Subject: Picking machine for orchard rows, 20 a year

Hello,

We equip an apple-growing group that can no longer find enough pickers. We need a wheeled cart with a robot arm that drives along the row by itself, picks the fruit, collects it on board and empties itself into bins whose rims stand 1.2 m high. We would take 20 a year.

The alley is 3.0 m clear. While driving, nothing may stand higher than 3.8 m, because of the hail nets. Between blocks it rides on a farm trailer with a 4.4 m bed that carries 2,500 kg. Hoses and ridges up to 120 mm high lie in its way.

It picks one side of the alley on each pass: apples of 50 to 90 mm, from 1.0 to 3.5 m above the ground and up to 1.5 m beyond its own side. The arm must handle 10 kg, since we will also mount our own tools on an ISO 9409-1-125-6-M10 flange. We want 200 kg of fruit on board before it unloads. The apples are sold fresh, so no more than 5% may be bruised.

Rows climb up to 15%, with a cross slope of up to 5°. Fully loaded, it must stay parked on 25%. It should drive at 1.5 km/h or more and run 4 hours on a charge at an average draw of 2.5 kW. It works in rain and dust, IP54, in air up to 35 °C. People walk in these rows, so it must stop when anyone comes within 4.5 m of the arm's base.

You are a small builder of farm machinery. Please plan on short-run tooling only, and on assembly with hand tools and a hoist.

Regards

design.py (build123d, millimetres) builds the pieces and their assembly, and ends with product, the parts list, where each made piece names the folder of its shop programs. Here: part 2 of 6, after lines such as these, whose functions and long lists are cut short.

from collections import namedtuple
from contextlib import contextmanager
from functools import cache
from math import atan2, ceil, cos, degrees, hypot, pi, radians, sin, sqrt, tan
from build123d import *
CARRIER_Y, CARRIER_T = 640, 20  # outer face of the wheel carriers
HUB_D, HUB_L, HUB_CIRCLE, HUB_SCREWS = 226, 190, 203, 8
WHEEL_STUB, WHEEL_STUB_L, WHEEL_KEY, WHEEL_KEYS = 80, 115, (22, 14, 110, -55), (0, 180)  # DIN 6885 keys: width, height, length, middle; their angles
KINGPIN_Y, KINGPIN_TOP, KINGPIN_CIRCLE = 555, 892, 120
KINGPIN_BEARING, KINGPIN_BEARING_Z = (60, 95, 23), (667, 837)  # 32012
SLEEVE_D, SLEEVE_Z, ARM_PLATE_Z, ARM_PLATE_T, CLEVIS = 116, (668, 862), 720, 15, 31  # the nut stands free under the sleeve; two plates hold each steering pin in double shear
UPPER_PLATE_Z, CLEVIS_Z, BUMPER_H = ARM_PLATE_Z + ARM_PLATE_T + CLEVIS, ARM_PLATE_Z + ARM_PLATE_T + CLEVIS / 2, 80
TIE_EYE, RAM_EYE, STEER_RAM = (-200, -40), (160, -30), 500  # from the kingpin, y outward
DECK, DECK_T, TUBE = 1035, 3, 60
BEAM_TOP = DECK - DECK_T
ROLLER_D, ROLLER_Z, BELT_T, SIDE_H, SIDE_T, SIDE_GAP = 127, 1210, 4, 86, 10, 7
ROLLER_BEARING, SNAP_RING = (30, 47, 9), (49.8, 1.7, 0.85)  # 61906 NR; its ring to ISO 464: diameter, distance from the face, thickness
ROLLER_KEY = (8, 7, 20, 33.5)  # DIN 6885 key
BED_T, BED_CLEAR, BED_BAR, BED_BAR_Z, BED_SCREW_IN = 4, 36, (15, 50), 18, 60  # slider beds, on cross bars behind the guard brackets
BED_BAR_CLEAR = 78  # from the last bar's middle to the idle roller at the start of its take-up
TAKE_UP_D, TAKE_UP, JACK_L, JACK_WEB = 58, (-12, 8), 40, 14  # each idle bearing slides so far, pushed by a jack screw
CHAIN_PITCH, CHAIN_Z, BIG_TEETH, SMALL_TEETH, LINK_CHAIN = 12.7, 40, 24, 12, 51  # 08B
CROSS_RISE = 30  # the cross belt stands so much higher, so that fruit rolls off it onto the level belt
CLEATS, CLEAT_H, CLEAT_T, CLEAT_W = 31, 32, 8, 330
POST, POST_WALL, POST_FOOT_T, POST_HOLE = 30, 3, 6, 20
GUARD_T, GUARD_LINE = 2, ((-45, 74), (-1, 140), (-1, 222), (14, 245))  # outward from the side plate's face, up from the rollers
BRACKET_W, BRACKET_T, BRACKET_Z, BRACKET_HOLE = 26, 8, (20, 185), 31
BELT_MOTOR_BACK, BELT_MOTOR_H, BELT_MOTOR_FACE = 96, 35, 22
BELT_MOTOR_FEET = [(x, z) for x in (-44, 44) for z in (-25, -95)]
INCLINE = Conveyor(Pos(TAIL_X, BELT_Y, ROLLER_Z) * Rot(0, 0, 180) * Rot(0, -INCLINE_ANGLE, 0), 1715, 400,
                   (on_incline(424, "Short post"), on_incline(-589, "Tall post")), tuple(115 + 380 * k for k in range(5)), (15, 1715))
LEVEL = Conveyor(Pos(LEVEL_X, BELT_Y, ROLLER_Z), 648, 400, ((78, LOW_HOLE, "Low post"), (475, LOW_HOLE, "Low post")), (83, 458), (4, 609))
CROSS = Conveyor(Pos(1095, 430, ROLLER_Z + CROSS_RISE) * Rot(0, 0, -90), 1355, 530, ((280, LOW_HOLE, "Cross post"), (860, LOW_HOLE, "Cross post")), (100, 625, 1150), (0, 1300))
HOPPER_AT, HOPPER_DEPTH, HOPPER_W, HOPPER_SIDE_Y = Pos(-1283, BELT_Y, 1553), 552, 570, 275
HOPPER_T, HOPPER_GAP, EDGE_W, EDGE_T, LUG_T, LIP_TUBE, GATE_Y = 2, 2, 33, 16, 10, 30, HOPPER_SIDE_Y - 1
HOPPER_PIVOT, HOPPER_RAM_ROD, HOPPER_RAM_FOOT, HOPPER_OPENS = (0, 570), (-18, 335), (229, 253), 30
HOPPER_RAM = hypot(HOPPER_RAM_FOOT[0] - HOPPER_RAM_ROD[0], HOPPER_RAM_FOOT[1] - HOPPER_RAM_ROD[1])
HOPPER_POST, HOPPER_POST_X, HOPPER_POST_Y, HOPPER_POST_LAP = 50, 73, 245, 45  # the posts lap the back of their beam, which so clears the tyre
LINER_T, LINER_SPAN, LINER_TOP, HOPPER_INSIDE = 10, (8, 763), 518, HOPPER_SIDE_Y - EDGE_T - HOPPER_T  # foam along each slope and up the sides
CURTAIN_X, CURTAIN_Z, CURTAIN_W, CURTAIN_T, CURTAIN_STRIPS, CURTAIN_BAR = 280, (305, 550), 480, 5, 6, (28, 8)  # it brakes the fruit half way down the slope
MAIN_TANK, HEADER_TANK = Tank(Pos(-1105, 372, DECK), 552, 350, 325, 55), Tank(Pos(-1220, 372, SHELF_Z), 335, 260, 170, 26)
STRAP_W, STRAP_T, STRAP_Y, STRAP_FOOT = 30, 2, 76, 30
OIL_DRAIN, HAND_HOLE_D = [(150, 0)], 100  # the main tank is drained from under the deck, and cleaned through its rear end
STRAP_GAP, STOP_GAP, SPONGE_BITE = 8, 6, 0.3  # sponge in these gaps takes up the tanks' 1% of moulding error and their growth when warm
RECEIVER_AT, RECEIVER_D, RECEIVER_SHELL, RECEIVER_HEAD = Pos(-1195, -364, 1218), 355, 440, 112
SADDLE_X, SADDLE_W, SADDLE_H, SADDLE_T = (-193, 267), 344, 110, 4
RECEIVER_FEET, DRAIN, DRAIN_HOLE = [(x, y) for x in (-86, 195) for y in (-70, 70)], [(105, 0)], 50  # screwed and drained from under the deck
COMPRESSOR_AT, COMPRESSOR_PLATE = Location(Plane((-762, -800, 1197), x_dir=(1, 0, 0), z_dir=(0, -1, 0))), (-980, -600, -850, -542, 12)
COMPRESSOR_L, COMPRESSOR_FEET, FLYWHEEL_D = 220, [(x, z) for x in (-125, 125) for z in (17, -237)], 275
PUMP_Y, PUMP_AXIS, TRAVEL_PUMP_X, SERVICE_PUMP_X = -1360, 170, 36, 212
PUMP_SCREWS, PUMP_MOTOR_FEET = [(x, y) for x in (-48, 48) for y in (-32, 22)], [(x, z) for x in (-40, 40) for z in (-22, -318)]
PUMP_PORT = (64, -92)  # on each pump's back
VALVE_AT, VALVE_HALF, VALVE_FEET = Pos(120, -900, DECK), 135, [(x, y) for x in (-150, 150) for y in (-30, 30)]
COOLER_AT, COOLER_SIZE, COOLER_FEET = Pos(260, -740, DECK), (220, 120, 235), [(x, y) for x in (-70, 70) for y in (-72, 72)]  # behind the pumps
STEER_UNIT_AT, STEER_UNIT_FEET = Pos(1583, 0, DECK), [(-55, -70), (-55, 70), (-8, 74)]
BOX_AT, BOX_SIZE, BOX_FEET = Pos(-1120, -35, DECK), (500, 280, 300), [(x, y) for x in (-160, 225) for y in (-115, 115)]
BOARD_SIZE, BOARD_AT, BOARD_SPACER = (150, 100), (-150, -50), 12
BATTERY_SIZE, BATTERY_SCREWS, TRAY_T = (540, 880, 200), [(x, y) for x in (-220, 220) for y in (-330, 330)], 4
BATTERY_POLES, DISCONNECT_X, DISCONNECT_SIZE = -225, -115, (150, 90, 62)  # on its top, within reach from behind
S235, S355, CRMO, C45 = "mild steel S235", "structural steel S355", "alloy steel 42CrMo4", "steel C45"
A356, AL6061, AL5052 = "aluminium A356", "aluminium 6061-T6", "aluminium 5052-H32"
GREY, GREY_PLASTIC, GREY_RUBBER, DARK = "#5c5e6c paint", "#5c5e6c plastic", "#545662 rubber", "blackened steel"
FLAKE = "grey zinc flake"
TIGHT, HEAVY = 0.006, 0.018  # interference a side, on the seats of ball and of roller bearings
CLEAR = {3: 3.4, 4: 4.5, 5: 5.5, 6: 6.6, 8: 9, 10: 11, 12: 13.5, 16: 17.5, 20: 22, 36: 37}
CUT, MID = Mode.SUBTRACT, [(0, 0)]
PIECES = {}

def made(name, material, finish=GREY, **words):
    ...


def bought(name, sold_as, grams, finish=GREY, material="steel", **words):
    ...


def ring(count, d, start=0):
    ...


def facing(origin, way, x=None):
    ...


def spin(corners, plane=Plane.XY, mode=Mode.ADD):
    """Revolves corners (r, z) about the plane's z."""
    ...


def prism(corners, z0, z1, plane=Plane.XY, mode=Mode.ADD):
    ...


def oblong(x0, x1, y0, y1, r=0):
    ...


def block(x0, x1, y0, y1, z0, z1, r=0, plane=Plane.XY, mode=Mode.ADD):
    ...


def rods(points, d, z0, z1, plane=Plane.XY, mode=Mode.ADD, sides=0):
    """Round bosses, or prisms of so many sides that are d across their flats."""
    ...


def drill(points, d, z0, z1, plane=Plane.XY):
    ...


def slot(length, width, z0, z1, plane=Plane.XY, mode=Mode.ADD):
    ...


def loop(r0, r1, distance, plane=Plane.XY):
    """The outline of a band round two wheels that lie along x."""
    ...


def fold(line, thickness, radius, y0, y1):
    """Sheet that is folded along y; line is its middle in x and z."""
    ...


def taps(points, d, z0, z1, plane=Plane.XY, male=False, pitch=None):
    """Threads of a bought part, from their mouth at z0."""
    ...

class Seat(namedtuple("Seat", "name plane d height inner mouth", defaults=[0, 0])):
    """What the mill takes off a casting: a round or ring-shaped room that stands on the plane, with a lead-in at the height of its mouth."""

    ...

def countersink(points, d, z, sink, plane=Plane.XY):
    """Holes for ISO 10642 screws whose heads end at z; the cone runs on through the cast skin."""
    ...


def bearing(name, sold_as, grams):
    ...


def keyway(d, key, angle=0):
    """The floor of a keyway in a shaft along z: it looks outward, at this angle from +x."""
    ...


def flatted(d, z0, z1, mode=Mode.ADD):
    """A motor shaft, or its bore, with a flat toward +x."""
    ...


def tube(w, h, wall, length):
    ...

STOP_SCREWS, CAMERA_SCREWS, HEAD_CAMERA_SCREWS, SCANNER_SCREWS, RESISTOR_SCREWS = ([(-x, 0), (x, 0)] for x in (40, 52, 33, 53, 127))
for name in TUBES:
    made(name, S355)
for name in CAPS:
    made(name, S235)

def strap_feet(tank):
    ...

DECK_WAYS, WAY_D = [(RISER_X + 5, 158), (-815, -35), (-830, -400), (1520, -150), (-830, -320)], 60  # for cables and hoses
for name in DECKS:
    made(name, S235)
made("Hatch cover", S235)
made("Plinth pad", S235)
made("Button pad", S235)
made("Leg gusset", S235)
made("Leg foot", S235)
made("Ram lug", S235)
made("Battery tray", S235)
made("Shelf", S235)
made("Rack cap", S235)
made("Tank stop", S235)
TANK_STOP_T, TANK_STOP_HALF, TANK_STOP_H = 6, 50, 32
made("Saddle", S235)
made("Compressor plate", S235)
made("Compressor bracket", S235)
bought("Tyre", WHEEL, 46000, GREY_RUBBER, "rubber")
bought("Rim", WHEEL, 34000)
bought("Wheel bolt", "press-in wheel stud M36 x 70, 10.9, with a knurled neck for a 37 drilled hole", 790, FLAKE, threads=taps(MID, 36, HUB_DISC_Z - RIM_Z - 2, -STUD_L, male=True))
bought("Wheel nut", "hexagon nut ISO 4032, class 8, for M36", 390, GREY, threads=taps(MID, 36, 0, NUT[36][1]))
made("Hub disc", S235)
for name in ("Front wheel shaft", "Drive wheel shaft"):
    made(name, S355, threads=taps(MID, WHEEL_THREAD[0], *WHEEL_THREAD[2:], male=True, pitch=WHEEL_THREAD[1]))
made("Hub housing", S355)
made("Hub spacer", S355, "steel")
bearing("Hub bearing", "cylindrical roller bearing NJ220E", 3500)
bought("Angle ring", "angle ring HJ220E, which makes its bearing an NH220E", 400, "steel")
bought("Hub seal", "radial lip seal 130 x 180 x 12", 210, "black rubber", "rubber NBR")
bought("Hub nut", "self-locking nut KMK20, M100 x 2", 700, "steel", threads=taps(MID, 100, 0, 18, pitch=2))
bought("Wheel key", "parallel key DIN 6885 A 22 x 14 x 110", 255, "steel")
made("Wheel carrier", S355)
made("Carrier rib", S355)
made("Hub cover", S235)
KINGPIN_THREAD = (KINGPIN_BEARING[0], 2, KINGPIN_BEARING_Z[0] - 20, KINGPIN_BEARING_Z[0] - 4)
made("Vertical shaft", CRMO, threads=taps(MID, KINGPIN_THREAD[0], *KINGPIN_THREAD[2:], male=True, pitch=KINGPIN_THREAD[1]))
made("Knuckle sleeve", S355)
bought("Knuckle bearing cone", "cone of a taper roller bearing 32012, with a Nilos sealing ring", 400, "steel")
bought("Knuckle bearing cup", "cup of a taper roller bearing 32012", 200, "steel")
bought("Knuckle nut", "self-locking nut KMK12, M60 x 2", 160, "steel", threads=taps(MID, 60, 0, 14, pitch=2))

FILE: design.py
@cache
def make_vertical_shaft():
    """The upper cone is pressed on; the lower one slides, so that the nut sets the preload."""
    lower, upper = KINGPIN_BEARING_Z[0] + KINGPIN_BEARING[2], KINGPIN_BEARING_Z[1]
    r, start, relief, seat, shoulder = KINGPIN_BEARING[0] / 2, *KINGPIN_THREAD[2:], KINGPIN_BEARING_Z[0], KINGPIN_BEARING_Z[1] + KINGPIN_BEARING[2]
    with BuildPart() as shaft:
        spin([(0, start), (r - 1.5, start), (r, start + 1.5), (r, relief), (r - 1.6, relief), (r - 1.6, seat), (r, seat), (r, lower + 3), (r - 0.5, lower + 3), (r - 0.5, upper), (r + HEAVY, upper),
              (r + HEAVY, shoulder), (r + 5, shoulder), (r + 5, KINGPIN_TOP - 20),
              (r + 9, KINGPIN_TOP - 16), (74, KINGPIN_TOP - 16), (75, KINGPIN_TOP - 15), (75, KINGPIN_TOP - 1), (74, KINGPIN_TOP), (0, KINGPIN_TOP)])
        drill(ring(8, KINGPIN_CIRCLE, 22.5), CLEAR[12], KINGPIN_TOP - 16, KINGPIN_TOP)
    return shaft.part


CUP_SEATS = [Seat("cup seat N7", facing((0, 0, z), (0, 0, way)), KINGPIN_BEARING[1] - 2 * HEAVY, abs(end - z), mouth=abs(end - z))
             for z, way, end in ((KINGPIN_BEARING_Z[0] + KINGPIN_BEARING[2], -1, SLEEVE_Z[0]), (KINGPIN_BEARING_Z[1], 1, SLEEVE_Z[1]))]


@cache
def make_knuckle_sleeve(stock=0):
    """Its seats are turned with stock, and finished after the knuckle is welded."""
    r, seat, (z0, z1), lower, upper = SLEEVE_D / 2, KINGPIN_BEARING[1] / 2 - HEAVY - stock, SLEEVE_Z, KINGPIN_BEARING_Z[0] + KINGPIN_BEARING[2], KINGPIN_BEARING_Z[1]
    with BuildPart() as sleeve:
        spin([(seat + 1, z0), (r - 1, z0), (r, z0 + 1), (r, ARM_PLATE_Z + ARM_PLATE_T), (r + 3, ARM_PLATE_Z + ARM_PLATE_T), (r + 3, UPPER_PLATE_Z), (r, UPPER_PLATE_Z),
              (r, z1 - 1), (r - 1, z1), (seat + 1, z1), (seat, z1 - 1), (seat, upper), (seat + stock - 5, upper), (seat + stock - 5, lower), (seat, lower), (seat, z0 + 1)])
    return sleeve.part


made("Steering arm", S355)
KNUCKLE_FACE = CARRIER_Y - CARRIER_T - KINGPIN_Y


@cache
def make_steering_arm():
    (tx, ty), (rx, ry) = TIE_EYE, RAM_EYE
    with BuildPart() as arm:
        prism([(-72, KNUCKLE_FACE), (tx - 27, ty + 24, 20), (tx - 27, ty - 27, 20), (0, -88, 60), (rx + 27, ry - 27, 20), (rx + 27, ry + 22, 20), (72, KNUCKLE_FACE)], 0, ARM_PLATE_T)
        drill(MID, SLEEVE_D + 0.6, 0, ARM_PLATE_T)
        drill([TIE_EYE, RAM_EYE], STEERING_RAM.pin, 0, ARM_PLATE_T)
    return arm.part


made("Tie rod", S355)
TIE_Y, TIE_T = KINGPIN_Y + TIE_EYE[1], 20
bought("Tie rod bush", "sintered bronze bush 20 x 24 x 30", 29, "bronze", "bronze")
bought("Steering pin", "shoulder screw ISO 7379 20 x 60, M16", 245, FLAKE, threads=taps(MID, 16, 0, -22, male=True))
PIECES["Steering nut"] = {"bought": "ISO7040 M16", "finish": FLAKE}


@cache
def make_tie_rod():
    with BuildPart() as rod:
        slot(2 * TIE_Y + 48, 48, 0, TIE_T)
        drill([(-TIE_Y, 0), (TIE_Y, 0)], 24, 0, TIE_T)
    return rod.part


Ram = namedtuple("Ram", "length start end d bore rod pin eye width piston")
STEERING_RAM, HOPPER_CYLINDER = Ram(STEER_RAM, 48, 330, 60, 50, 28, 20, 44, 30, 165), Ram(HOPPER_RAM, 16, 192, 34, 25, 14, 16, 26, 36, 28)
for name, sold_as, kg in (("Steering", "hydraulic cylinder 50/28 x 175, 150 bar, with stroke sensor", 4.5), ("Hopper", "hydraulic cylinder 25/14 x 125, 150 bar, with end switch", 1.05)):
    bought(f"{name} barrel", sold_as, 580 * kg)
    bought(f"{name} ram", sold_as, 420 * kg, "chrome")


@cache
def make_barrel(ram):
    """A cylinder along x from its foot's eye; the pins stand along z."""
    r = ram.d / 2
    with BuildPart() as barrel:
        rods(MID, ram.eye, -ram.width / 2, ram.width / 2)
        block(0, ram.start + 2, -ram.eye / 3, ram.eye / 3, -8, 8)
        spin([(0, ram.start), (r, ram.start), (r, ram.end - 16), (r + 2, ram.end - 16), (r + 2, ram.end), (ram.rod / 2 + 0.03, ram.end), (ram.rod / 2 + 0.03, ram.end - 14),
              (ram.bore / 2, ram.end - 14), (ram.bore / 2, ram.start + 8), (0, ram.start + 8)], Plane.YZ)
        drill(MID, ram.pin, -ram.width, ram.width)
    return barrel.part


@cache
def make_ram(ram):
    with BuildPart() as rod:
        rods(MID, ram.bore - 0.06, ram.piston - 3, ram.piston + 15, Plane.YZ)
        rods(MID, ram.rod, ram.piston, ram.length - ram.eye, Plane.YZ)
        block(ram.length - ram.eye - 2, ram.length, -ram.eye / 3, ram.eye / 3, -8, 8)
        rods([(ram.length, 0)], ram.eye, -ram.width / 2, ram.width / 2)
        drill([(ram.length, 0)], ram.pin, -ram.width, ram.width)
    return rod.part


# The motor gives 2500 N m at the wheel when its relief valves open. The brake gives 1800, closes once the oil has stopped the wheel, and parks the loaded carrier on 30%.
WHEEL_REDUCER, WHEEL_RATIO, WHEEL_MOTOR_Z, MOTOR_FLANGE = "planetary wheel reducer 30:1, 2500 N m, with spring-applied brake 60 N m that 20 bar frees", 30, -250, ring(4, 106)
bought("Wheel reducer case", WHEEL_REDUCER, 20500, threads=taps(MOTOR_FLANGE, 10, WHEEL_MOTOR_Z, WHEEL_MOTOR_Z + 22))
bought("Wheel reducer carrier", WHEEL_REDUCER, 7000, "steel")
bought("Wheel reducer sun", WHEEL_REDUCER, 1400, "steel")


@cache
def make_wheel_reducer_case():
    face, back = -CARRIER_T, WHEEL_MOTOR_Z
    with BuildPart() as case:
        spin([(60.05, -4), (79.8, -4), (79.8, face), (HUB_D / 2, face), (HUB_D / 2, face - 15), (89, face - 15), (89, -190), (72, -205), (72, back), (25.05, back), (25.05, -150), (30.05, -150),
              (30.05, -139.9), (25.05, -139.9), (25.05, -125.05), (70.05, -125.05), (70.05, -104.95), (60.05, -104.95)])
        drill(ring(HUB_SCREWS, HUB_CIRCLE, 22.5), CLEAR[12], face - 15, face)
        drill(MOTOR_FLANGE, 10, back, back + 22)
    return case.part


@cache
def make_wheel_reducer_carrier():
    with BuildPart() as carrier:
        spin([(0, -125), (70, -125), (70, -105), (60, -105), (60, 2), (WHEEL_STUB / 2 + 0.02, 2), (WHEEL_STUB / 2 + 0.02, -WHEEL_STUB_L - 4), (0, -WHEEL_STUB_L - 4)])
        for angle in WHEEL_KEYS:
            block(0, WHEEL_STUB / 2 + 5.4, -WHEEL_KEY[0] / 2 - 0.02, WHEEL_KEY[0] / 2 + 0.02, -WHEEL_STUB_L - 4, 2, plane=Plane(Rot(0, 0, angle)), mode=CUT)
    return carrier.part


@cache
def make_wheel_reducer_sun():
    with BuildPart() as sun:
        spin([(0, -125.5), (25, -125.5), (25, -139.95), (30, -139.95), (30, -149.95), (25, -149.95), (25, WHEEL_MOTOR_Z + 8), (0, WHEEL_MOTOR_Z + 8)])
        flatted(25.04, WHEEL_MOTOR_Z, WHEEL_MOTOR_Z + 52, CUT)
    return sun.part


for name, sold_as, kg in (("Travel motor", "hydraulic orbital motor 50 cc, 150 bar, 100 N m, with speed encoder", 6),
                          ("Belt motor", "foot-mounted hydraulic orbital motor 20 cc, 150 bar, 25 N m, with speed encoder", 2.6),
                          ("Compressor motor", "flanged hydraulic orbital motor 12 cc, 150 bar, 18 N m, with speed encoder", 2.8)):
    bought(name, sold_as, 945 * kg)
    bought(f"{name} shaft", sold_as, 55 * kg, "steel")


def shaft_room(d):
    spin([(0, 8), (d / 2 + 0.05, 8), (d / 2 + 0.05, -19.95), (d / 2 + 4.05, -19.95), (d / 2 + 4.05, -40.05), (0, -40.05)], mode=CUT)


@cache
def make_motor_shaft(d, length):
    with BuildPart() as shaft:
        spin([(0, -40), (d / 2 + 4, -40), (d / 2 + 4, -20), (d / 2, -20), (d / 2, 4), (0, 4)])
        flatted(d, 4, length)
    return shaft.part


@cache
def make_flanged_motor(body, length, shaft):
    with BuildPart() as motor:
        rods(MID, 130, -14, 0)
        rods(MID, 50, 0, 5)
        block(-body / 2, body / 2, -body / 2, body / 2, -length, -34, 8)
        rods(MID, body, -34, -14)
        rods([(-body / 5, 0), (body / 5, 0)], 20, -length - 10, -length, sides=6)
        drill(MOTOR_FLANGE, CLEAR[10], -14, 0)
        shaft_room(shaft)
    return motor.part


@cache
def make_belt_motor():
    half = BELT_MOTOR_H - 2
    with BuildPart() as motor:
        block(-half, half, -half, half, -118, 0, 5)
        block(-54, 54, -BELT_MOTOR_H, 8 - BELT_MOTOR_H, -108, -12)
        rods([(-14, 0), (14, 0)], 18, -126, -118, sides=6)
        drill(BELT_MOTOR_FEET, CLEAR[8], 0, BELT_MOTOR_H, Plane.XZ)
        shaft_room(16)
    return motor.part


# ================================================================ conveyors

CONVEYORS = {"Incline": INCLINE, "Level": LEVEL, "Cross": CROSS}
for name in CONVEYORS:
    made(f"{name} side plate", AL6061)
    made(f"{name} guard", S235)
    made(f"{name} bed", AL5052, "aluminium")
    bought(f"{name} belt", f"two-ply rubber conveyor belt {CONVEYORS[name].width} wide, 8 N/mm at 1%, with a bare fabric underside and a hinged lacing" + ", with cleats" * (name == "Incline"),
           {"Incline": 9500, "Level": 2900, "Cross": 7000}[name], GREY_RUBBER, "rubber")
for name in ("Roller tube", "Wide roller tube", "Roller end", "Roller drive end", "Guard bracket", "Transfer plate", "Post foot", "Post gusset"):
    made(name, S235)
for name in ("Bed bar", "Wide bed bar", "Take-up bush"):
    made(name, AL6061)
PIECES["Jack screw"], PIECES["Jack nut"] = {"bought": f"ISO4017 M6x{JACK_L}", "finish": FLAKE}, {"bought": "ISO4035 M6", "finish": FLAKE}
bought("Post washer", "hardened clamping washer DIN 6340 for M8", 11, FLAKE)
bearing("Roller bearing", "sealed ball bearing 61906 NR with snap ring", 50)
bought("Circlip", "circlip DIN 471 30 x 1.5", 4, DARK, "spring steel", flexible=True)
CLIP_GROOVE, SPROCKET_L, ROLLER_FLANGE = 28.6, 28, (134, 3)  # the flanges close the tube
ROLLER_SHOULDER = SIDE_GAP + SIDE_T + SNAP_RING[1] + SNAP_RING[2] - ROLLER_BEARING[2]  # each snap ring bears on the plane of its side plate's outer face
JACK_X = TAKE_UP[0] - TAKE_UP_D / 2 - JACK_WEB  # the face that its lock nut bears on, from the idle roller
SPANNER_ROOM = (20, 24)  # a window for open spanners on the jack screw's head and its nut
SIDE_FACES = (Plane.XY.offset(SIDE_T), facing((0, 2 * BED_BAR_Z, 0), (0, 0, -1)))  # the bed bars' holes are sunk on both, so that one plate serves either side
bought("Roller key", "parallel key DIN 6885 A 8 x 7 x 20", 8, "steel")


@cache
def make_circlip():
    with BuildPart() as clip:
        rods([(-0.6, 0)], 34.4, 0, 1.5)
        rods([(16.5, -4.2), (16.5, 4.2)], 6, 0, 1.5)
        drill(MID, CLIP_GROOVE, 0, 1.5)
        drill([(17, -4.2), (17, 4.2)], 2, 0, 1.5)
        block(0, 25, -1.5, 1.5, 0, 1.5, mode=CUT)
    return clip.part


def bed_bars(conveyor):
    """Each bar lies behind a guard bracket, unless the idle roller needs that room to slide in."""
    return [min(x, conveyor.length + TAKE_UP[0] - BED_BAR_CLEAR) for x in conveyor.brackets]


@cache
def make_side_plate(conveyor):
    with BuildPart() as plate:
        extrude(loop(SIDE_H / 2, SIDE_H / 2, conveyor.length), SIDE_T, dir=(0, 0, 1))
        drill(MID, ROLLER_BEARING[1] - 2 * TIGHT, 0, SIDE_T)
        drill([post[:2] for post in conveyor.posts], 8, 0, SIDE_T)
        drill([(x, BRACKET_HOLE) for x in conveyor.brackets], 6, 0, SIDE_T)
        for face in SIDE_FACES:
            countersink([(x, BED_BAR_Z) for x in bed_bars(conveyor)], 6, 0, 1, face)
        nose = Plane((conveyor.length, 0, 0))
        slot(TAKE_UP_D + 0.2 + TAKE_UP[1] - TAKE_UP[0], TAKE_UP_D + 0.2, 0, SIDE_T, Plane((conveyor.length + sum(TAKE_UP) / 2, 0, 0)), CUT)
        block(0, SIDE_H, -7, 7, 0, SIDE_T, plane=nose, mode=CUT)  # the way of the jack screw's drill and tap
        block(JACK_X - JACK_L - 8, JACK_X - SPANNER_ROOM[0] / 2, -7.5, 7.5, 0, SIDE_T, 1.5, nose, CUT)
        block(JACK_X - SPANNER_ROOM[0], JACK_X, -SPANNER_ROOM[1] / 2, SPANNER_ROOM[1] / 2, 0, SIDE_T, 2, nose, CUT)
        drill([(0, SIDE_T / 2)], 6, conveyor.length + JACK_X, conveyor.length, Plane.YZ)
    return plate.part


@cache
def make_take_up_bush():
    r, seat, flange, recess = TAKE_UP_D / 2, ROLLER_BEARING[1] / 2 - TIGHT, SIDE_H / 2, SNAP_RING[0] / 2 + 1
    with BuildPart() as bush:
        spin([(seat, 0), (r - 0.5, 0), (r, 0.5), (r, SIDE_T), (flange, SIDE_T), (flange, SIDE_T + 2.5), (flange - 0.5, SIDE_T + 3), (recess, SIDE_T + 3), (recess, SIDE_T),
              (seat + 0.3, SIDE_T), (seat, SIDE_T - 0.3)])
    return bush.part


def bed_screws(conveyor):
    return [(x, side * (conveyor.width / 2 - BED_SCREW_IN)) for x in bed_bars(conveyor) for side in (-1, 1)]


@cache
def make_bed(conveyor):
    with BuildPart() as bed:
        block(BED_CLEAR, conveyor.length + TAKE_UP[0] - BED_CLEAR, -conveyor.width / 2, conveyor.width / 2, 0, BED_T, 5)
        countersink(bed_screws(conveyor), 4, BED_T, 1)
    return bed.part


@cache
def make_roller_tube(width):
    with BuildPart() as roller:
        spin(oblong(ROLLER_D / 2 - 3, ROLLER_D / 2, 0, width + 10 - 2 * ROLLER_FLANGE[1]))
    return roller.part


@cache
def make_roller_end(driven):
    r, disc, clip = ROLLER_BEARING[0] / 2 + TIGHT, ROLLER_D / 2 - 3.2, ROLLER_SHOULDER + ROLLER_BEARING[2] + SPROCKET_L * driven
    flange, face = ROLLER_FLANGE[0] / 2, -ROLLER_FLANGE[1]
    with BuildPart() as end:
        spin([(0, -8), (disc - 1, -8), (disc, -7), (disc, face), (flange, face), (flange, SIDE_GAP - 2), (r + 2, SIDE_GAP - 2), (r + 2, ROLLER_SHOULDER), (r, ROLLER_SHOULDER), (r, clip),
              (CLIP_GROOVE / 2, clip), (CLIP_GROOVE / 2, clip + 1.6), (r, clip + 1.6), (r, clip + 4), (r - 1, clip + 5), (0, clip + 5)])
        if driven:
            slot(ROLLER_KEY[2], ROLLER_KEY[0], 0, ROLLER_KEY[1], keyway(ROLLER_BEARING[0], ROLLER_KEY), CUT)
    return end.part


@cache
def make_bed_bar(width):
    """It runs along z between the side plates, and carries the bed on its +x edge."""
    (thick, high), length = BED_BAR, width + 10 + 2 * SIDE_GAP
    screw = [(BED_BAR_Z - ROLLER_D / 2 + BED_T + high / 2, 0)]
    with BuildPart() as bar:
        block(-high / 2, high / 2, -thick / 2, thick / 2, 0, length)
        drill(screw, 6, 0, 20)
        drill(screw, 6, length - 20, length)
        drill([(0, length / 2 + side * (width / 2 - BED_SCREW_IN)) for side in (-1, 1)], 4, high / 2 - 12, high / 2, Plane.YZ)
    return bar.part


@cache
def make_belt(conveyor):
    r, length, across = ROLLER_D / 2 + BELT_T, conveyor.length, Plane.XZ.offset(-conveyor.width / 2)
    with BuildPart() as belt:
        extrude(loop(r, r, length, across), conveyor.width, dir=(0, -1, 0))
        extrude(loop(ROLLER_D / 2, ROLLER_D / 2, length, across), conveyor.width, dir=(0, -1, 0), mode=CUT)
        for k in range(CLEATS if conveyor is INCLINE else 0):
            half, run = divmod(k * (2 * length + 2 * pi * r) / CLEATS, length + pi * r)
            turn, along = min(run / r, pi) + half * pi, max(run - pi * r, 0)
            with Locations(Pos(along if half else length - along, 0, 0) * Rot(0, -degrees(turn), 0) * Pos(0, 0, 1 - r)):
                Box(CLEAT_T, CLEAT_W, CLEAT_H + 1, align=(Align.CENTER, Align.CENTER, Align.MAX))
    return belt.part


def guard_line(conveyor):
    return [(y, z - CROSS_RISE * (conveyor is CROSS and z > BRACKET_Z[1])) for y, z in GUARD_LINE]


@cache
def make_guard(conveyor):
    half = (conveyor.guard[1] - conveyor.guard[0]) / 2
    with BuildPart() as guard:
        fold(guard_line(conveyor), GUARD_T, 2, -half, half)
    return guard.part


@cache
def make_guard_bracket():
    with BuildPart() as bracket:
        block(-BRACKET_W / 2, BRACKET_W / 2, *BRACKET_Z, 0, BRACKET_T, 3)
        drill([(0, BRACKET_HOLE)], CLEAR[6], 0, BRACKET_T)
    return bracket.part


TRANSFER_LINE, TRANSFER_L = [(1, 12), (1, 77), (28, 86)], 490  # a chute down to the level belt; the cross belt's nose clears it at the end of its take-up


@cache
def make_transfer_plate():
    half = (LEVEL.brackets[1] - LEVEL.brackets[0]) / 2
    with BuildPart() as plate:
        fold(TRANSFER_LINE, 2, 2, half + 25 - TRANSFER_L, half + 25)
        drill([(-half, BRACKET_HOLE), (half, BRACKET_HOLE)], CLEAR[6], 0, 2, Plane.YZ)
    return plate.part


@cache
def make_post_foot():
    with BuildPart() as foot:
        block(-49, 49, -22, 50, 0, POST_FOOT_T, 5)
        drill(MID, 10.5, 0, POST_FOOT_T)
    return foot.part


@cache
def make_post_gusset():
    with BuildPart() as gusset:
        prism([(0, 0), (30, 0), (30, 5), (5, 85), (0, 85)], 0, 6)
    return gusset.part


def sprocket_radius(teeth):
    return round(CHAIN_PITCH / 2 / sin(pi / teeth) + 3, 1)


SPROCKET_SCREW_Z = -12
bought("Roller sprocket", "sprocket 08B, 24 teeth, bore 30 with keyway", 550, DARK)
bought("Motor sprocket", "sprocket 08B, 12 teeth, bore 16 with flat", 150, DARK, threads=taps([(0, SPROCKET_SCREW_Z)], 6, 16, 6.4, Plane.YZ))
PIECES["Sprocket screw with thread lock"] = {"bought": "ISO4026 M6x10", "finish": FLAKE}
INCLINE_CHAIN_L, CROSS_CHAIN_L = (hypot(BELT_MOTOR_BACK, ROLLER_Z + rise - DECK - BELT_MOTOR_H) for rise in (0, CROSS_RISE))
bought("Incline chain", "roller chain 08B, 45 links with one offset link", 395, DARK)
bought("Cross chain", "roller chain 08B, 49 links with one offset link", 430, DARK)
bought("Link chain", f"roller chain 08B, {LINK_CHAIN} links with one offset link", 450, DARK)


@cache
def make_sprocket(teeth):
    """The teeth lie about z = 0, the hub below."""
    big, r = teeth == BIG_TEETH, sprocket_radius(teeth)
    low = ROLLER_SHOULDER + ROLLER_BEARING[2] - CHAIN_Z if big else 4 - BELT_MOTOR_FACE
    with BuildPart() as sprocket:
        rods(MID, 2 * r, -3.6, 3.6)
        drill(ring(teeth, 2 * r - 6), 8.6, -4, 4)
        if big:
            spin([(0, low), (18, low), (18, low + 2), (25, low + 2), (25, low + SPROCKET_L), (0, low + SPROCKET_L)])
            drill(MID, ROLLER_BEARING[0] + 0.05, low, low + SPROCKET_L)
            block(0, ROLLER_BEARING[0] / 2 + 3.3, -ROLLER_KEY[0] / 2 - 0.02, ROLLER_KEY[0] / 2 + 0.02, low, low + SPROCKET_L, mode=CUT)
        else:
            rods(MID, 32, low, 6)
            flatted(16.03, low, 6, CUT)
            drill([(0, SPROCKET_SCREW_Z)], 6, 0, 16, Plane.YZ)
    return sprocket.part


@cache
def make_chain(teeth, distance):
    # Side plates and rollers as one band
    r0, r1 = sprocket_radius(BIG_TEETH), sprocket_radius(teeth)
    with BuildPart() as chain:
        extrude(loop(r0 + 3, r1 + 3, distance), 7, both=True)
        extrude(loop(r0 - 9, r1 - 9, distance), 7, both=True, mode=CUT)
        extrude(loop(r0 + 0.02, r1 + 0.02, distance), 3.9, both=True, mode=CUT)
    return chain.part


# ================================================================ hopper

for name in ("Hopper slope", "Hopper side", "Hopper frame", "Gate frame", "Hopper lug"):
    made(name, S235)
made("Hopper post", S355)
bought("Hopper pivot pin", "shoulder screw ISO 7379 12 x 12, M10, with locking patch", 36, FLAKE, threads=taps(MID, 10, 0, -16, male=True))
bought("Hopper ram pin", "shoulder screw ISO 7379 16 x 40, M12, with locking patch", 114, FLAKE, threads=taps(MID, 12, 0, -18, male=True))
SLOPE_L = round((HOPPER_DEPTH - HOPPER_GAP) * sqrt(2))
TRIANGLE = [(HOPPER_GAP, HOPPER_GAP), (HOPPER_DEPTH - 4, HOPPER_DEPTH - 4), (HOPPER_DEPTH - 4, HOPPER_DEPTH), (HOPPER_GAP, HOPPER_DEPTH)]
GATE_PIN = (-HOPPER_RAM_ROD[0], HOPPER_RAM_ROD[1])
HOPPER_POST_L = HOPPER_AT.position.Z + HOPPER_POST_X - HOPPER_T * sqrt(2) - BEAM_TOP + HOPPER_POST_LAP


@cache
def make_hopper_slope():
    with BuildPart() as slope:
        block(0, SLOPE_L, -HOPPER_W / 2, HOPPER_W / 2, 0, HOPPER_T, 2)
    return slope.part


@cache
def make_hopper_side():
    with BuildPart() as side:
        prism(TRIANGLE, 0, HOPPER_T)
        drill([GATE_PIN, HOPPER_RAM_FOOT], CLEAR[12], 0, HOPPER_T)  # for the tips of the pins
    return side.part


@cache
def make_hopper_frame(gate):
    inner, top = HOPPER_GAP + EDGE_W, HOPPER_DEPTH - EDGE_W
    with BuildPart() as frame:
        prism(TRIANGLE, 0, EDGE_T)
        prism([(inner, inner + EDGE_W * sqrt(2), 4), (top - EDGE_W * sqrt(2), top, 4), (inner, top, 4)], 0, EDGE_T, mode=CUT)
        if gate:
            prism([(HOPPER_GAP, HOPPER_DEPTH - 5), (38, HOPPER_DEPTH - 5), (30, HOPPER_DEPTH + 40, 22), (-22, HOPPER_DEPTH + 40, 20), (-22, HOPPER_DEPTH + 10, 6), (HOPPER_GAP, HOPPER_DEPTH + 1)], 0, EDGE_T)
            drill([HOPPER_PIVOT], 10, 0, EDGE_T)
        drill([GATE_PIN if gate else HOPPER_RAM_FOOT], 12, 0, EDGE_T)
    return frame.part


@cache
def make_hopper_lug():
    with BuildPart() as lug:
        prism([(6, HOPPER_DEPTH - 26), (36, HOPPER_DEPTH - 26), (32, HOPPER_DEPTH + 40, 24), (-20, HOPPER_DEPTH + 40, 20), (-20, HOPPER_DEPTH + 4, 10), (6, HOPPER_DEPTH - 6)], 0, LUG_T)
        drill([HOPPER_PIVOT], 12, 0, LUG_T)
    return lug.part


made("Slope liner", "foam", "#545662 rubber")
made("Side liner", "foam", "#545662 rubber")
made("Curtain", "rubber EPDM", GREY_RUBBER)
made("Curtain bar", S235)
LINER_X, LINER_RISE = HOPPER_GAP + 1, 1.5 * LINER_T  # the side liners stand on the slope liners
LINERS = {"Slope liner": [(x, y, 2) for x, y in oblong(*LINER_SPAN, 2 - HOPPER_INSIDE, HOPPER_INSIDE - 2)],
          "Side liner": [(LINER_X, LINER_X + LINER_RISE, 2), (LINER_TOP - LINER_RISE, LINER_TOP, 2), (LINER_X, LINER_TOP, 2)]}
CURTAIN_SCREWS = [(y, CURTAIN_Z[1] - CURTAIN_BAR[0] / 2) for y in (-210, -70, 70, 210)]


@cache
def make_liner(name):  # closed-cell foam with a washable skin
    with BuildPart() as liner:
        prism(LINERS[name], 0, LINER_T)
    return liner.part


@cache
def make_curtain_bar():
    high, thick = CURTAIN_BAR
    with BuildPart() as bar:
        block(-HOPPER_INSIDE, HOPPER_INSIDE, CURTAIN_Z[1] - high, CURTAIN_Z[1], 0, thick)
        drill(CURTAIN_SCREWS, 8, 0, thick)
    return bar.part


@cache
def make_curtain():  # slit, so that the heap can push through it
    (low, top), strip = CURTAIN_Z, CURTAIN_W / CURTAIN_STRIPS
    with BuildPart() as curtain:
        block(-CURTAIN_W / 2, CURTAIN_W / 2, low, top, 0, CURTAIN_T, 3)
        for k in range(1, CURTAIN_STRIPS):
            slot(2 * (top - low - 2 * CURTAIN_BAR[0]), 4, 0, CURTAIN_T, Plane((k * strip - CURTAIN_W / 2, low, 0), x_dir=(0, 1, 0), z_dir=(0, 0, 1)), CUT)
        drill(CURTAIN_SCREWS, CLEAR[8], 0, CURTAIN_T)
    return curtain.part


@cache
def make_hopper_post():
    with BuildPart() as post:
        tube(HOPPER_POST, HOPPER_POST, 4, HOPPER_POST_L + HOPPER_POST)
        split(bisect_by=Plane((0, 0, HOPPER_POST_L), z_dir=(1, 0, -1)))  # mitred to bear on the slope
    return post.part


# ================================================================ oil, air and power

made("Main oil tank", "HDPE", GREY_PLASTIC)
made("Header oil tank", "HDPE", GREY_PLASTIC)
made("Main tank strap", S235)
made("Header tank strap", S235)
TANK_WALL, PORT_D, FITTING_L, COCK_L = 8, 38, 24, 38
G1, G1_PITCH, G1_DEPTH, NECK_THREAD = 33.25, 2.309, 14, (110, 3, 10, FITTING_L)  # ISO 228 G1 in every fitting; the hand hole's thread
G1_PLUG = taps(MID, G1, 0, -G1_DEPTH, male=True, pitch=G1_PITCH)
bought("Tank fitting", "spin-weld tank fitting G1, flush inside", 35, "black plastic", "HDPE", threads=taps(MID, G1, FITTING_L, FITTING_L - G1_DEPTH - 4, pitch=G1_PITCH))
bought("Filler", "spin-weld filler neck with breather cap", 60, "black plastic", "HDPE")
bought("Suction valve", "ball valve G1 with a screw-in suction strainer, 125 micron", 420, GREY, "brass", threads=G1_PLUG)
bought("Drain cock", "ball valve G1 with a blanking plug", 380, GREY, "brass", threads=G1_PLUG)
bought("Level switch", "oil level switch G1, 24 V, two contacts that open when dry", 90, "black plastic", "PA6", threads=G1_PLUG)
bought("Sight glass", "spin-weld tank boss with an oil sight glass 30", 25, "clear", "HDPE")
bought("Hand hole neck", "spin-weld inspection neck 100", 110, "black plastic", "HDPE", threads=taps(MID, NECK_THREAD[0], *NECK_THREAD[:1:-1], male=True, pitch=NECK_THREAD[1]))

bought("Hand hole cap", "screw cap for an inspection neck 100, with NBR gasket", 90, GREY_PLASTIC, "HDPE", threads=taps(MID, NECK_THREAD[0], *NECK_THREAD[2:], pitch=NECK_THREAD[1]))
Port = namedtuple("Port", "plane fitting insert", defaults=["Tank fitting", None])


def tank_ports(tank):
    """Each port."""
    end = lambda way, y, z: facing((way * tank.length / 2, y, z), (way, 0, 0))
    if tank is HEADER_TANK:
        return {"outlet": Port(facing((0, 0, 0), (0, 0, -1))), "filler": Port(Plane((-63, 0, tank.height)), "Filler"),
                "low": Port(end(-1, 0, 50), "Sight glass"), "full": Port(end(-1, 0, 110), "Sight glass")}
    return {"travel": Port(end(1, -27, 40), insert="Suction valve"), "service": Port(end(1, 27, 40), insert="Suction valve"), "return": Port(end(1, 0, 200)),
            "inlet": Port(Plane((HEADER_TANK.at.position.X - tank.at.position.X, 0, tank.height))), "drain": Port(facing((*OIL_DRAIN[0], 0), (0, 0, -1)), insert="Drain cock"),
            "level": Port(facing((150, -tank.width / 2, 240), (0, -1, 0)), insert="Level switch"), "hand hole": Port(end(-1, 0, 150), "Hand hole neck", "Hand hole cap")}


@cache
def tank_body(tank, wall=0):
    with BuildPart() as body:
        block(wall - tank.length / 2, tank.length / 2 - wall, wall - tank.width / 2, tank.width / 2 - wall, wall, tank.height - wall)
        upper = [e for e in body.edges() if e.center().Z > wall + 1]
        fillet(upper, tank.corner - wall) if tank is MAIN_TANK else chamfer(upper, tank.corner - 0.59 * wall)
        fillet(body.edges().group_by(Axis.Z)[0], 12 - wall)
    return body.part


@cache
def make_tank(tank):
    with BuildPart() as shell:
        add(tank_body(tank))
        add(tank_body(tank, TANK_WALL), mode=CUT)
        for port in tank_ports(tank).values():
            drill(MID, HAND_HOLE_D if port.fitting == "Hand hole neck" else PORT_D, -2 * TANK_WALL, 0, port.plane)
    return shell.part


def round_tank(tank, off, low):
    """Half the line that runs so far off a tank's ends and top."""
    x, z, corner = tank.length / 2 + off, tank.height + off, (tank.corner if tank is HEADER_TANK else 0.58 * tank.corner) + 0.58 * off
    return [(x, low), (x, z - corner), (x - corner, z)]


def strap_line(tank):
    half = [(tank.length / 2 + STRAP_FOOT + 12, STRAP_T / 2), *round_tank(tank, STRAP_GAP + STRAP_T / 2, STRAP_T / 2)]
    return half + [(-x, z) for x, z in reversed(half)]


for name, grams in (("Main", 60), ("Header", 32)):
    bought(f"{name} strap liner", f"self-adhesive EPDM sponge strip {STRAP_W} x 12, which the strap squeezes to {STRAP_GAP}", grams, "black rubber", "rubber foam EPDM")
bought("Tank pad", f"self-adhesive EPDM sponge strip 20 x 9, which the tank squeezes to {STOP_GAP}", 3, "black rubber", "rubber foam EPDM")


@cache
def make_strap_liner(tank):
    half = round_tank(tank, (STRAP_GAP - SPONGE_BITE) / 2, 20)
    with BuildPart() as liner:
        fold(half + [(-x, z) for x, z in reversed(half)], STRAP_GAP + SPONGE_BITE, 1, -STRAP_W / 2, STRAP_W / 2)
    return liner.part


@cache
def make_tank_pad():
    with BuildPart() as pad:
        block(6 - TANK_STOP_HALF, TANK_STOP_HALF - 6, TANK_STOP_H - 20, TANK_STOP_H, -STOP_GAP - SPONGE_BITE, 0)
    return pad.part


@cache
def make_strap(tank):
    with BuildPart() as strap:
        fold(strap_line(tank)[::-1], STRAP_T, 2, -STRAP_W / 2, STRAP_W / 2)
        drill([(x, 0) for x, _ in strap_feet(tank)[::2]], CLEAR[8], 0, STRAP_T)
    return strap.part


def weld_spigot(d, bore, flange):
    """What every spin-weld fitting has: a spigot as long as the wall is thick, and a flange."""
    spin([(bore / 2, -TANK_WALL), (d / 2 - 1.5, -TANK_WALL), (d / 2 - 0.1, 3 - TANK_WALL), (d / 2 - 0.1, 0), (flange / 2, 0), (flange / 2, 8), (bore / 2, 8)])


@cache
def make_tank_fitting(filler):
    with BuildPart() as fitting:
        weld_spigot(PORT_D, 30, 50)
        if filler:
            rods(MID, 44, 8, FITTING_L + 2, sides=12)
        else:
            rods(MID, 44, 8, FITTING_L)
            drill(MID, G1, FITTING_L - G1_DEPTH - 4, FITTING_L)
    return fitting.part


@cache
def make_sight_glass():
    with BuildPart() as glass:
        weld_spigot(PORT_D, 30, 50)
        rods(MID, 30, 3, 7)
    return glass.part


@cache
def make_hand_hole_neck():
    with BuildPart() as neck:
        weld_spigot(HAND_HOLE_D, HAND_HOLE_D - 8, NECK_THREAD[0] + 8)
        spin(oblong(HAND_HOLE_D / 2 - 4, NECK_THREAD[0] / 2, 8, FITTING_L))
    return neck.part


@cache
def make_hand_hole_cap():
    with BuildPart() as cap:
        rods(MID, NECK_THREAD[0] + 7, NECK_THREAD[2], FITTING_L + 5, sides=12)
        drill(MID, NECK_THREAD[0], *NECK_THREAD[2:])
    return cap.part


@cache
def make_ball_valve(strainer):  # it is drawn open, in one piece with its handle
    with BuildPart() as valve:
        rods(MID, G1, -G1_DEPTH, 0)
        rods(MID, 41, 0, COCK_L, sides=6)
        rods([(0, COCK_L / 2)], 12, -28, 0, Plane.XZ)
        block(-5, 5, 28, 33, 2, COCK_L - 2)
        if strainer:
            rods(MID, 29, -130, -G1_DEPTH)
        drill(MID, 25, -128, COCK_L if strainer else COCK_L - 12)
    return valve.part


@cache
def make_level_switch():
    with BuildPart() as switch:
        rods(MID, 18, -70, -G1_DEPTH)
        rods(MID, G1, -G1_DEPTH, 0)
        rods(MID, 41, 0, 12, sides=6)
    return switch.part


RECEIVER_FOOT = DECK + SADDLE_T - RECEIVER_AT.position.Z
bought("Air receiver", "air receiver 55 l, 11 bar, with unloading check valve, safety valve, pressure switch, gauge and drain cock", 22000, threads=taps(RECEIVER_FEET, 10, RECEIVER_FOOT, RECEIVER_FOOT + 15))


@cache
def make_air_receiver():
    r, half = RECEIVER_D / 2, RECEIVER_SHELL / 2
    with BuildPart() as vessel:
        spin([(0, -half - RECEIVER_HEAD), (r, -half - RECEIVER_HEAD, RECEIVER_HEAD), (r, half + RECEIVER_HEAD, RECEIVER_HEAD), (0, half + RECEIVER_HEAD)], Plane.YZ)
        for x in (-half, half):
            rods(MID, RECEIVER_D + 3, x - 3, x + 3, Plane.YZ)
        for x, _ in RECEIVER_FEET[::2]:
            block(x - 20, x + 20, -100, 100, RECEIVER_FOOT, RECEIVER_FOOT + 40)
        rods(DRAIN, 22, -r - 50, -r + 2, sides=6)
        block(DRAIN[0][0] - 4, DRAIN[0][0] + 4, -20, 20, -r - 56, -r - 50)
        rods(MID, 2 * (r - RECEIVER_HEAD), -half - RECEIVER_HEAD - 3, 0, Plane.YZ)
        rods([(30, 0)], 26, 0, half + RECEIVER_HEAD + 22, Plane.YZ, sides=6)
        block(half + RECEIVER_HEAD - 2, half + RECEIVER_HEAD + 40, 20, 62, 25, 60)
        inner = r - 4
        spin([(0, 4 - half - RECEIVER_HEAD), (inner, 4 - half - RECEIVER_HEAD, RECEIVER_HEAD - 4), (inner, half + RECEIVER_HEAD - 4, RECEIVER_HEAD - 4), (0, half + RECEIVER_HEAD - 4)], Plane.YZ, CUT)
        drill([(30, 0)], 12, half, half + RECEIVER_HEAD + 22, Plane.YZ)
        drill(RECEIVER_FEET, 10, RECEIVER_FOOT, RECEIVER_FOOT + 15)
    return vessel.part


COMPRESSOR = "single-cylinder piston compressor 8 bar, 250 l/min, with flywheel"
COMPRESSOR_FOOT = DECK + COMPRESSOR_PLATE[4] - COMPRESSOR_AT.position.Z
bought("Compressor", COMPRESSOR, 38000, threads=taps(MOTOR_FLANGE, 10, -COMPRESSOR_L, 22 - COMPRESSOR_L))
bought("Compressor flywheel", COMPRESSOR, 9000)


@cache
def make_compressor():
    """z runs along the crank toward the flywheel, y is up."""
    upright = facing((0, 0, -COMPRESSOR_L / 2), (0, 1, 0))
    with BuildPart() as case:
        block(-162, 157, COMPRESSOR_FOOT, 165, -COMPRESSOR_L, 0, 4)
        block(-150, 150, COMPRESSOR_FOOT, COMPRESSOR_FOOT + 10, -COMPRESSOR_L - 32, 32)
        rods(MID, 126, 0, 12)
        rods(ring(4, 100, 30)[::2] + ring(4, 100, 60)[1::2], 17, 12, 19, sides=6)
        block(-102, 102, -102, 102, 165, 174, 14, upright)
        rods(MID, 140, 174, 335, upright)
        for k in range(10):
            block(-96, 96, -96, 96, 184 + 33 * (k // 2) + 11 * (k % 2), 189 + 33 * (k // 2) + 11 * (k % 2), 60, upright)
        block(-99, 99, -99, 99, 335, 350, 14, upright)
        block(-102, 102, -102, 102, 352, 442, 12, upright)
        rods(MID, 180, 350, 352, upright)
        for x in (-1, 1):
            for y in (-1, 1):
                block(*sorted((32 * x, 110 * x)), *sorted((45 * y, 110 * y)), 385, 442, 10, upright, CUT)
        rods([(x, y) for x in (-78, 78) for y in (-78, 78)], 24, 385, 395, upright, sides=6)
        rods(MID, 52, 442, 445, upright)
        rods(MID, 46, 445, 460, upright, sides=6)
        rods([(0, 412)], 34, -COMPRESSOR_L - 6, -COMPRESSOR_L / 2, sides=6)
        spin([(0, 20), (20.05, 20), (20.05, -59.95), (60.05, -59.95), (60.05, -160.05), (20.05, -160.05), (20.05, 8 - COMPRESSOR_L), (25.05, 8 - COMPRESSOR_L), (25.05, -COMPRESSOR_L), (0, -COMPRESSOR_L)], mode=CUT)
        drill(COMPRESSOR_FEET, CLEAR[10], -COMPRESSOR_FOOT - 10, -COMPRESSOR_FOOT, Plane.XZ)
        drill(MOTOR_FLANGE, 10, -COMPRESSOR_L, 22 - COMPRESSOR_L)
    return case.part


@cache
def make_compressor_flywheel():
    r, z0, z1 = FLYWHEEL_D / 2, 38, 78
    with BuildPart() as wheel:
        spin([(0, 9 - COMPRESSOR_L), (20, 9 - COMPRESSOR_L), (20, -160), (60, -160), (60, -60), (20, -60), (20, 24), (30, 24), (30, z1), (22, z1), (22, z1 + 5), (0, z1 + 5)])
        spin([(r - 28, z0), (r, z0), (r, z0 + 10), (r - 14, z0 + 15), (r - 14, z1 - 15), (r, z1 - 10), (r, z1), (r - 28, z1)])
        with BuildSketch(Plane.XY.offset(z0 + 12)) as spoke:
            with BuildLine():
                ThreePointArc((24, 11), (70, 6), (r - 26, 30))
                Line((r - 26, 30), (r - 22, -2))
                ThreePointArc((r - 22, -2), (70, -12), (24, -11))
                Line((24, -11), (24, 11))
            make_face()
        extrude([Rot(0, 0, a) * spoke.sketch.face() for a in range(0, 360, 90)], 16, dir=(0, 0, 1))
        rods(MID, 9, z1 + 5, z1 + 10)
        flatted(16.04, -COMPRESSOR_L, 36 - COMPRESSOR_L, CUT)
    return wheel.part


PUMP_L = 110
# Full speed takes 35 l/min: 2630 rpm of the travel pump. It asks 29 N m and 8 kW at the wheels' rated torque, and 37 N m at its own relief valve's 150 bar.
# All services together take 20.4 l/min: 2000 rpm of the service pump, with 29 N m and 6 kW at 150 bar.
bought("Travel pump", "gear pump 14 cc, 150 bar, 3000 rpm", 14000)
bought("Service pump", "gear pump 11 cc, 150 bar, 3000 rpm", 11000)
bought("Pump motor", "permanent-magnet pump motor 48 V 9 kW, 30 N m and 45 for a minute, 3000 rpm at most, with built-in controller and coupling", 24000, threads=taps(PUMP_SCREWS, 8, 0, -20))


@cache
def make_travel_pump():
    """z runs along the shaft away from the motor, y is up."""
    middle = Plane((0, -42, 0), x_dir=(0, 1, 0), z_dir=(0, 0, 1))
    with BuildPart() as pump:
        slot(252, 186, 0, 20, middle)
        slot(216, 140, 20, PUMP_L - 14, middle)
        slot(200, 124, PUMP_L - 14, PUMP_L, middle.shift_origin((0, -36, 0)))
        slot(122, 58, PUMP_L, PUMP_L + 16, middle.shift_origin((0, -22, 0)))
        rods([(0, 54), (-48, -68), (48, -68), (0, -112)], 19, PUMP_L, PUMP_L + 10, sides=6)
        for side in (-1, 1):
            block(*sorted((36 * side, 60 * side)), -55, 8, PUMP_L, PUMP_L + 6, 2)
        rods([(x, y) for x in (-33, 33) for y in (42, -94)], 13, PUMP_L, PUMP_L + 6, sides=6)
        rods([(-42, -138), (42, -138), (0, -157)], 10, 20, 27, sides=6)
        block(-3, 3, -150, -130, 20, PUMP_L - 8)
        rods([(0, 48)], 36, -90, -60, Plane.XZ, sides=6)
        rods([(-PUMP_PORT[0], PUMP_PORT[1]), PUMP_PORT], 36, -12, 0, sides=6)
        drill(PUMP_SCREWS, CLEAR[8], 0, PUMP_L)
        drill(PUMP_SCREWS, 15, 30, PUMP_L + 20)
    return pump.part


@cache
def make_service_pump():
    with BuildPart() as pump:
        extrude(loop(78, 78, 62, Plane((0, 4, 0), x_dir=(0, -1, 0), z_dir=(0, 0, 1))), PUMP_L - 30, dir=(0, 0, 1))
        block(-80, 80, 1 - PUMP_AXIS, 16 - PUMP_AXIS, 0, PUMP_L)
        block(-30, 30, 16 - PUMP_AXIS, -90, 0, PUMP_L - 12)
        block(-36, 36, -90, 0, 0, PUMP_L - 18)
        rods(MID, 76, 0, PUMP_L)
        prism([(-72, 0, 14), (0, -44, 30), (72, 0, 14), (0, 44, 30)], PUMP_L - 30, PUMP_L + 12)
        rods([(0, 48)], 36, -90, -60, Plane.XZ, sides=6)
        rods([(-46, 50), (46, 50)], 13, PUMP_L - 30, PUMP_L - 23, sides=6)
        rods(MID, 30, PUMP_L + 12, PUMP_L + 22)
        rods([(-34, 0), (34, 0)], 13, PUMP_L + 12, PUMP_L + 19, sides=6)
        rods([(0, 64), (-60, -70), (60, -70)], 19, PUMP_L - 30, PUMP_L - 20, sides=6)
        rods([(0, -118)], 24, PUMP_L - 12, PUMP_L - 2, sides=6)
        rods([(-45, 40)], 44, 0, 90, Plane.YZ, sides=6)
        rods([(-PUMP_PORT[0], PUMP_PORT[1]), PUMP_PORT], 27, -12, 12, sides=6)
        drill(PUMP_SCREWS, CLEAR[8], 0, PUMP_L)
        drill(PUMP_SCREWS, 15, 30, PUMP_L + 20)
    return pump.part


@cache
def make_pump_motor():
    with BuildPart() as motor:
        spin([(0, 0), (75, 0), (75, -24), (60, -30), (60, -44), (76, -44), (76, -280), (62, -296), (0, -296)])
        with PolarLocations(76, 16, 11.25):
            with Locations((0, 0, -162)):
                Box(8, 4, 220)
        block(-46, 46, 12 - PUMP_AXIS, -50, -290, -50)
        block(-52, 52, -PUMP_AXIS, 12 - PUMP_AXIS, -332, -8)
        drill(PUMP_MOTOR_FEET, CLEAR[8], PUMP_AXIS - 12, PUMP_AXIS, Plane.XZ)
        drill(PUMP_SCREWS, 8, -20, 0)
    return motor.part


bought("Valve block", "hydraulic valve block, 150 bar, with 24 V 0.8 A solenoids: two relief valves; a travel section whose motor spool is open to tank at rest, with an 80 bar counterbalance valve, "
       "a 50:50 flow divider and combiner with an equalising orifice for bends, and 125 bar cross-port relief and make-up valves at each motor's ports; "
       "a 30 bar brake valve that drains to tank through a 0.4 s delay orifice when unpowered; a steering priority valve; three closed-centre sections, and for the compressor a section with a motor spool "
       "and an overrun check valve, all four with pressure-compensated flow regulators; a loading valve; a 100 bar limit for the hopper; return filter; CAN sensor node with oil temperature sensor", 29500)
bought("Oil cooler", "air-blast oil cooler 70 W/K, 60 l/min, with bypass valve, thermostat and fan 24 V 70 W", 7000, GREY, "aluminium")
COOLER_PORTS = ((90, 80), (-90, 58))  # inlet and outlet, on its near face
bought("Steering unit", "electro-hydraulic steering unit 24 V 0.8 A, closed-centre, with relief valves at 100 bar", 5500)


@cache
def make_valve_block():
    with BuildPart() as valves:
        block(-165, 165, -45, 45, 0, 8, 6)
        block(-VALVE_HALF, VALVE_HALF, -45, 45, 8, 105)
        for x in range(-120, 80, 32):
            block(x - 15, x + 15, -30, 30, 105, 145, 4)
            rods([(x, 0)], 29, 145, 195)
        rods([(112, 0)], 46, 105, 200)
        rods([(x, 32) for x in (-105, -65, -25)] + [(-105, 78)], 27, -56, -45, Plane.XZ, sides=6)  # the flow divider, the travel motors' valves and the overrun valve
        drill(VALVE_FEET, CLEAR[8], 0, 8)
    return valves.part


@cache
def make_oil_cooler():  # the core's fins are a few slots
    x, y, z = COOLER_SIZE[0] / 2, COOLER_SIZE[1] / 2, COOLER_SIZE[2]
    (inlet_x, inlet_z), (outlet_x, outlet_z) = COOLER_PORTS
    with BuildPart() as cooler:
        for foot, _ in COOLER_FEET[::2]:
            block(foot - 13, foot + 13, -y - 24, y + 24, 0, 8, 4)
        block(-x, x, -y, 5, 8, z, 4)
        rods([(0, z / 2 + 4)], 2 * x - 15, -y, -5, Plane.XZ)
        drill([(0, z / 2 + 4)], 2 * x - 30, -y, -5, Plane.XZ)
        rods([(0, z / 2 + 4)], 90, -y, -5, Plane.XZ)
        for k in range(12):
            block(40 - x, x - 40, -y, 5, 38 + 15 * k, 41 + 15 * k, mode=CUT)
        rods([(inlet_x, inlet_z)], 32, y, y + 12, Plane.XZ, sides=6)
        block(outlet_x - 15, outlet_x + 15, -y - 43, -y, outlet_z - 15, outlet_z + 15, 3)
        drill(COOLER_FEET, CLEAR[8], 0, 8)
    return cooler.part


@cache
def make_steering_unit():
    with BuildPart() as unit:
        block(-70, 70, -85, 85, 0, 8, 6)
        prism([(-62, 8), (62, 8), (62, 95, 61), (-62, 95, 61)], -50, -30, Plane.XZ)
        block(-33, 33, -75, 30, 8, 68)
        rods([(0, 36)], 36, -62, -50, Plane.XZ)
        drill(STEER_UNIT_FEET, CLEAR[8], 0, 8)
    return unit.part


DISCONNECT_SCREWS = [(DISCONNECT_X + x, DECK_WAYS[0][1] + y) for x in (-50, 50) for y in (-53, 53)]
bought("Battery", "LiFePO4 battery 51.2 V 280 Ah with protection board, thermistors, 400 A fuse, main switch and charging socket", 112000, "black plastic",
       threads=taps(BATTERY_SCREWS, 10, 0, 25) + taps(DISCONNECT_SCREWS, 5, BATTERY_SIZE[2], BATTERY_SIZE[2] - 10))
bought("Disconnect unit", "battery disconnect unit, IP67: two 400 A contactors in series with mirror contacts and 24 V 0.5 A coils, precharge relay with 10 ohm resistor, fused 25 A tap and plugs", 1900, "black plastic", "PA6")


@cache
def make_disconnect_unit():
    x, y, z, lane = DISCONNECT_SIZE[0] / 2, DISCONNECT_SIZE[1] / 2, DISCONNECT_SIZE[2], DECK_WAYS[0][1]
    with BuildPart() as unit:
        block(DISCONNECT_X - x, DISCONNECT_X + x, lane - y, lane + y, 0, z, 6)
        block(DISCONNECT_X - 60, DISCONNECT_X + 60, lane - y - 15, lane + y + 15, 0, 4, 4)
        drill(DISCONNECT_SCREWS, CLEAR[5], 0, 4)
    return unit.part


@cache
def make_battery():
    x, y, z = BATTERY_SIZE[0] / 2, BATTERY_SIZE[1] / 2, BATTERY_SIZE[2]
    with BuildPart() as battery:
        prism(oblong(-x, x, 0, z, 8), -y, y, Plane.XZ)
        block(BATTERY_POLES - 30, BATTERY_POLES, DECK_WAYS[0][1] - 18, DECK_WAYS[0][1] + 18, z, z + 44, 4)
        rods([(-150, z / 2), (150, z / 2)], 56, -x - 20, -x, Plane.YZ)
        drill(BATTERY_SCREWS, 10, 0, 25)
        drill(DISCONNECT_SCREWS, 5, z - 10, z)
    return battery.part


# Control box
ENCLOSURE, BOX_WALL, MOUNT_Z, MOUNT_T = "steel enclosure 500 x 280 x 300, IP54, with filtered outlet vents", 2, 8, 5
LID_SCREWS = [(x * (BOX_SIZE[0] / 2 - 10), y * (BOX_SIZE[1] / 2 - 10)) for x in (-1, 0, 1) for y in (-1, 1)]
BOX_PORTS, FAN_SCREWS = [(y, z) for y in (-70, 0, 70) for z in (150, 240)], [(-73, 0), (73, 0)]
ON_BOX = {"Stop button": ((0, 200), 0, STOP_SCREWS, 16), "Radio stop": ((95, 215), 90, STOP_SCREWS, 16), "Filter fan": ((0, 82), 0, FAN_SCREWS, 116)}  # on its back: place, turn, screws, opening
BOX_BOSSES = [(y + dx * cos(radians(turn)), z + dx * sin(radians(turn))) for (y, z), turn, screws, _ in ON_BOX.values() for dx, _ in screws]
BATTERY_PORT, EARTH_AT = (DECK_WAYS[0][0] - BOX_AT.position.X, 235), (215, 0)
Gear = namedtuple("Gear", "x y length width height kg sold_as")
GEAR = {
    "Insulation monitor": Gear(80, 0, 110, 22, 80, 0.2, "insulation monitor IEC 61557-8 for unearthed DC to 500 V, 24 V, trips under 160 kohm, with self-test and two relay contacts"),
    "Servo drives": Gear(70, 62, 230, 96, 210, 7.5, "six-axis servo drive 320 V, 2 x 20 A, 10 A, 3 x 4 A and twice that for 3 s, with brake chopper, two-channel safe torque off, six 24 V brake outputs that only their own two-pole supply terminal feeds, and fan"),
    "Inverter": Gear(110, -62, 180, 96, 110, 7, "isolating step-up converter 51.2 V to 320 V, 8 kW and 12 kW for 10 s, with reinforced insulation and fused bus terminals"),
    "Computer": Gear(-150, 82, 120, 50, 130, 1.2, "fanless vision computer 24 V 60 W with CAN and tilt sensor"),
    "Converter": Gear(-150, 30, 120, 40, 110, 1.0, "DC converter 51.2 V to 24 V, 30 A, with fused outputs"),
    "Safety controller": Gear(-32, -62, 44, 96, 110, 0.5, "safety controller 24 V, category 3 PL d: twelve two-channel inputs with cross-fault test, monitored reset, contactor feedback, four two-channel outputs 8 A"),
}
for name, gear in GEAR.items():
    bought(name, gear.sold_as, 1000 * gear.kg, "black plastic", "aluminium")
bought("Control box", ENCLOSURE, 9500, threads=taps(LID_SCREWS, 5, BOX_SIZE[2], BOX_SIZE[2] - 10) + taps(BOX_BOSSES, 5, -BOX_SIZE[0] / 2, 8 - BOX_SIZE[0] / 2, Plane.YZ))
bought("Control box lid", "gasketed steel lid 500 x 280", 2300)
made("Mounting plate", AL6061, "aluminium")
PIECES["Valve board"] = {"folder": "valve_board", "material": "FR4", "finish": "green plastic"}
bought("Board spacer", "hexagon spacer M3 x 12, male and female", 2, "brass", "brass", threads=taps(MID, 3, 0, -5, male=True) + taps(MID, 3, BOARD_SPACER, BOARD_SPACER - 8))
bought("Earth stud", "earth stud M5 with toothed washers, lug and nut", 6.5, "brass", "brass", threads=taps(MID, 5, 0, -MOUNT_T, male=True))
bought("Deck grommet", "cable grommet 60 for 3 mm sheet", 12, "black rubber", "rubber EPDM")
bought("Box grommet", "cable entry 60 for 2 mm sheet", 11, "black rubber", "rubber EPDM")  # its membrane seals and grips the cables, and is drawn open
bought("Cable bush", "snap-in cable bush 25 x 60", 7, "black plastic", "PA6")
bought("Stop button", "emergency stop button in a box, two channels", 180, "red plastic", "ABS")
bought("Radio stop", "two-channel radio stop receiver 24 V with reset contact, antenna and hand-held transmitter", 450, "black plastic", "ABS")
bought("Safety scanner", "outdoor safety laser scanner 24 V 10 W, 275 degrees, protective fields to 9 m, with two safe outputs and a link for a second scanner", 1150, "black plastic", "aluminium")
bought("Filter fan", "filter fan 24 V 12 W, 100 m3/h through its mat, IP54", 600, "black plastic", "ABS")
bought("Braking resistor", "aluminium-housed braking resistor 33 ohm, 300 W and 5 kW for 2 s, IP65, with thermal switch", 750, "aluminium", "aluminium")
bought("Camera", "stereo depth camera, GMSL2 with power over its coax", 120, "black plastic", "aluminium")


def gear_feet(gear):
    return [(-gear.length / 2 - 7, 0), (gear.length / 2 + 7, 0)]


@cache
def make_control_box():
    x, y, z = BOX_SIZE[0] / 2, BOX_SIZE[1] / 2, BOX_SIZE[2]
    with BuildPart() as box:
        block(-x, x, -y, y, 0, z, 6)
        block(BOX_WALL - x, x - BOX_WALL, BOX_WALL - y, y - BOX_WALL, BOX_WALL, z, 4, mode=CUT)
        rods(LID_SCREWS, 17, z - 12, z)
        rods(BOX_FEET, 24, BOX_WALL, MOUNT_Z)
        rods(BOX_BOSSES, 12, -x, 8 - x, Plane.YZ)
        drill(LID_SCREWS, 5, z - 10, z)
        drill(BOX_FEET, CLEAR[8], 0, MOUNT_Z)
        drill(BOX_BOSSES, 5, -x, 8 - x, Plane.YZ)
        for place, _, _, opening in ON_BOX.values():
            drill([place], opening, -x, BOX_WALL - x, Plane.YZ)
        drill(BOX_PORTS, WAY_D, x - BOX_WALL, x, Plane.YZ)
        drill([BATTERY_PORT], WAY_D, -y, BOX_WALL - y, Plane.XZ)
        for k in range(6):  # the vents' filter mats are left off
            block(-20, 160, -y - 1, y + 1, 190 + 14 * k, 196 + 14 * k, mode=CUT)
    return box.part
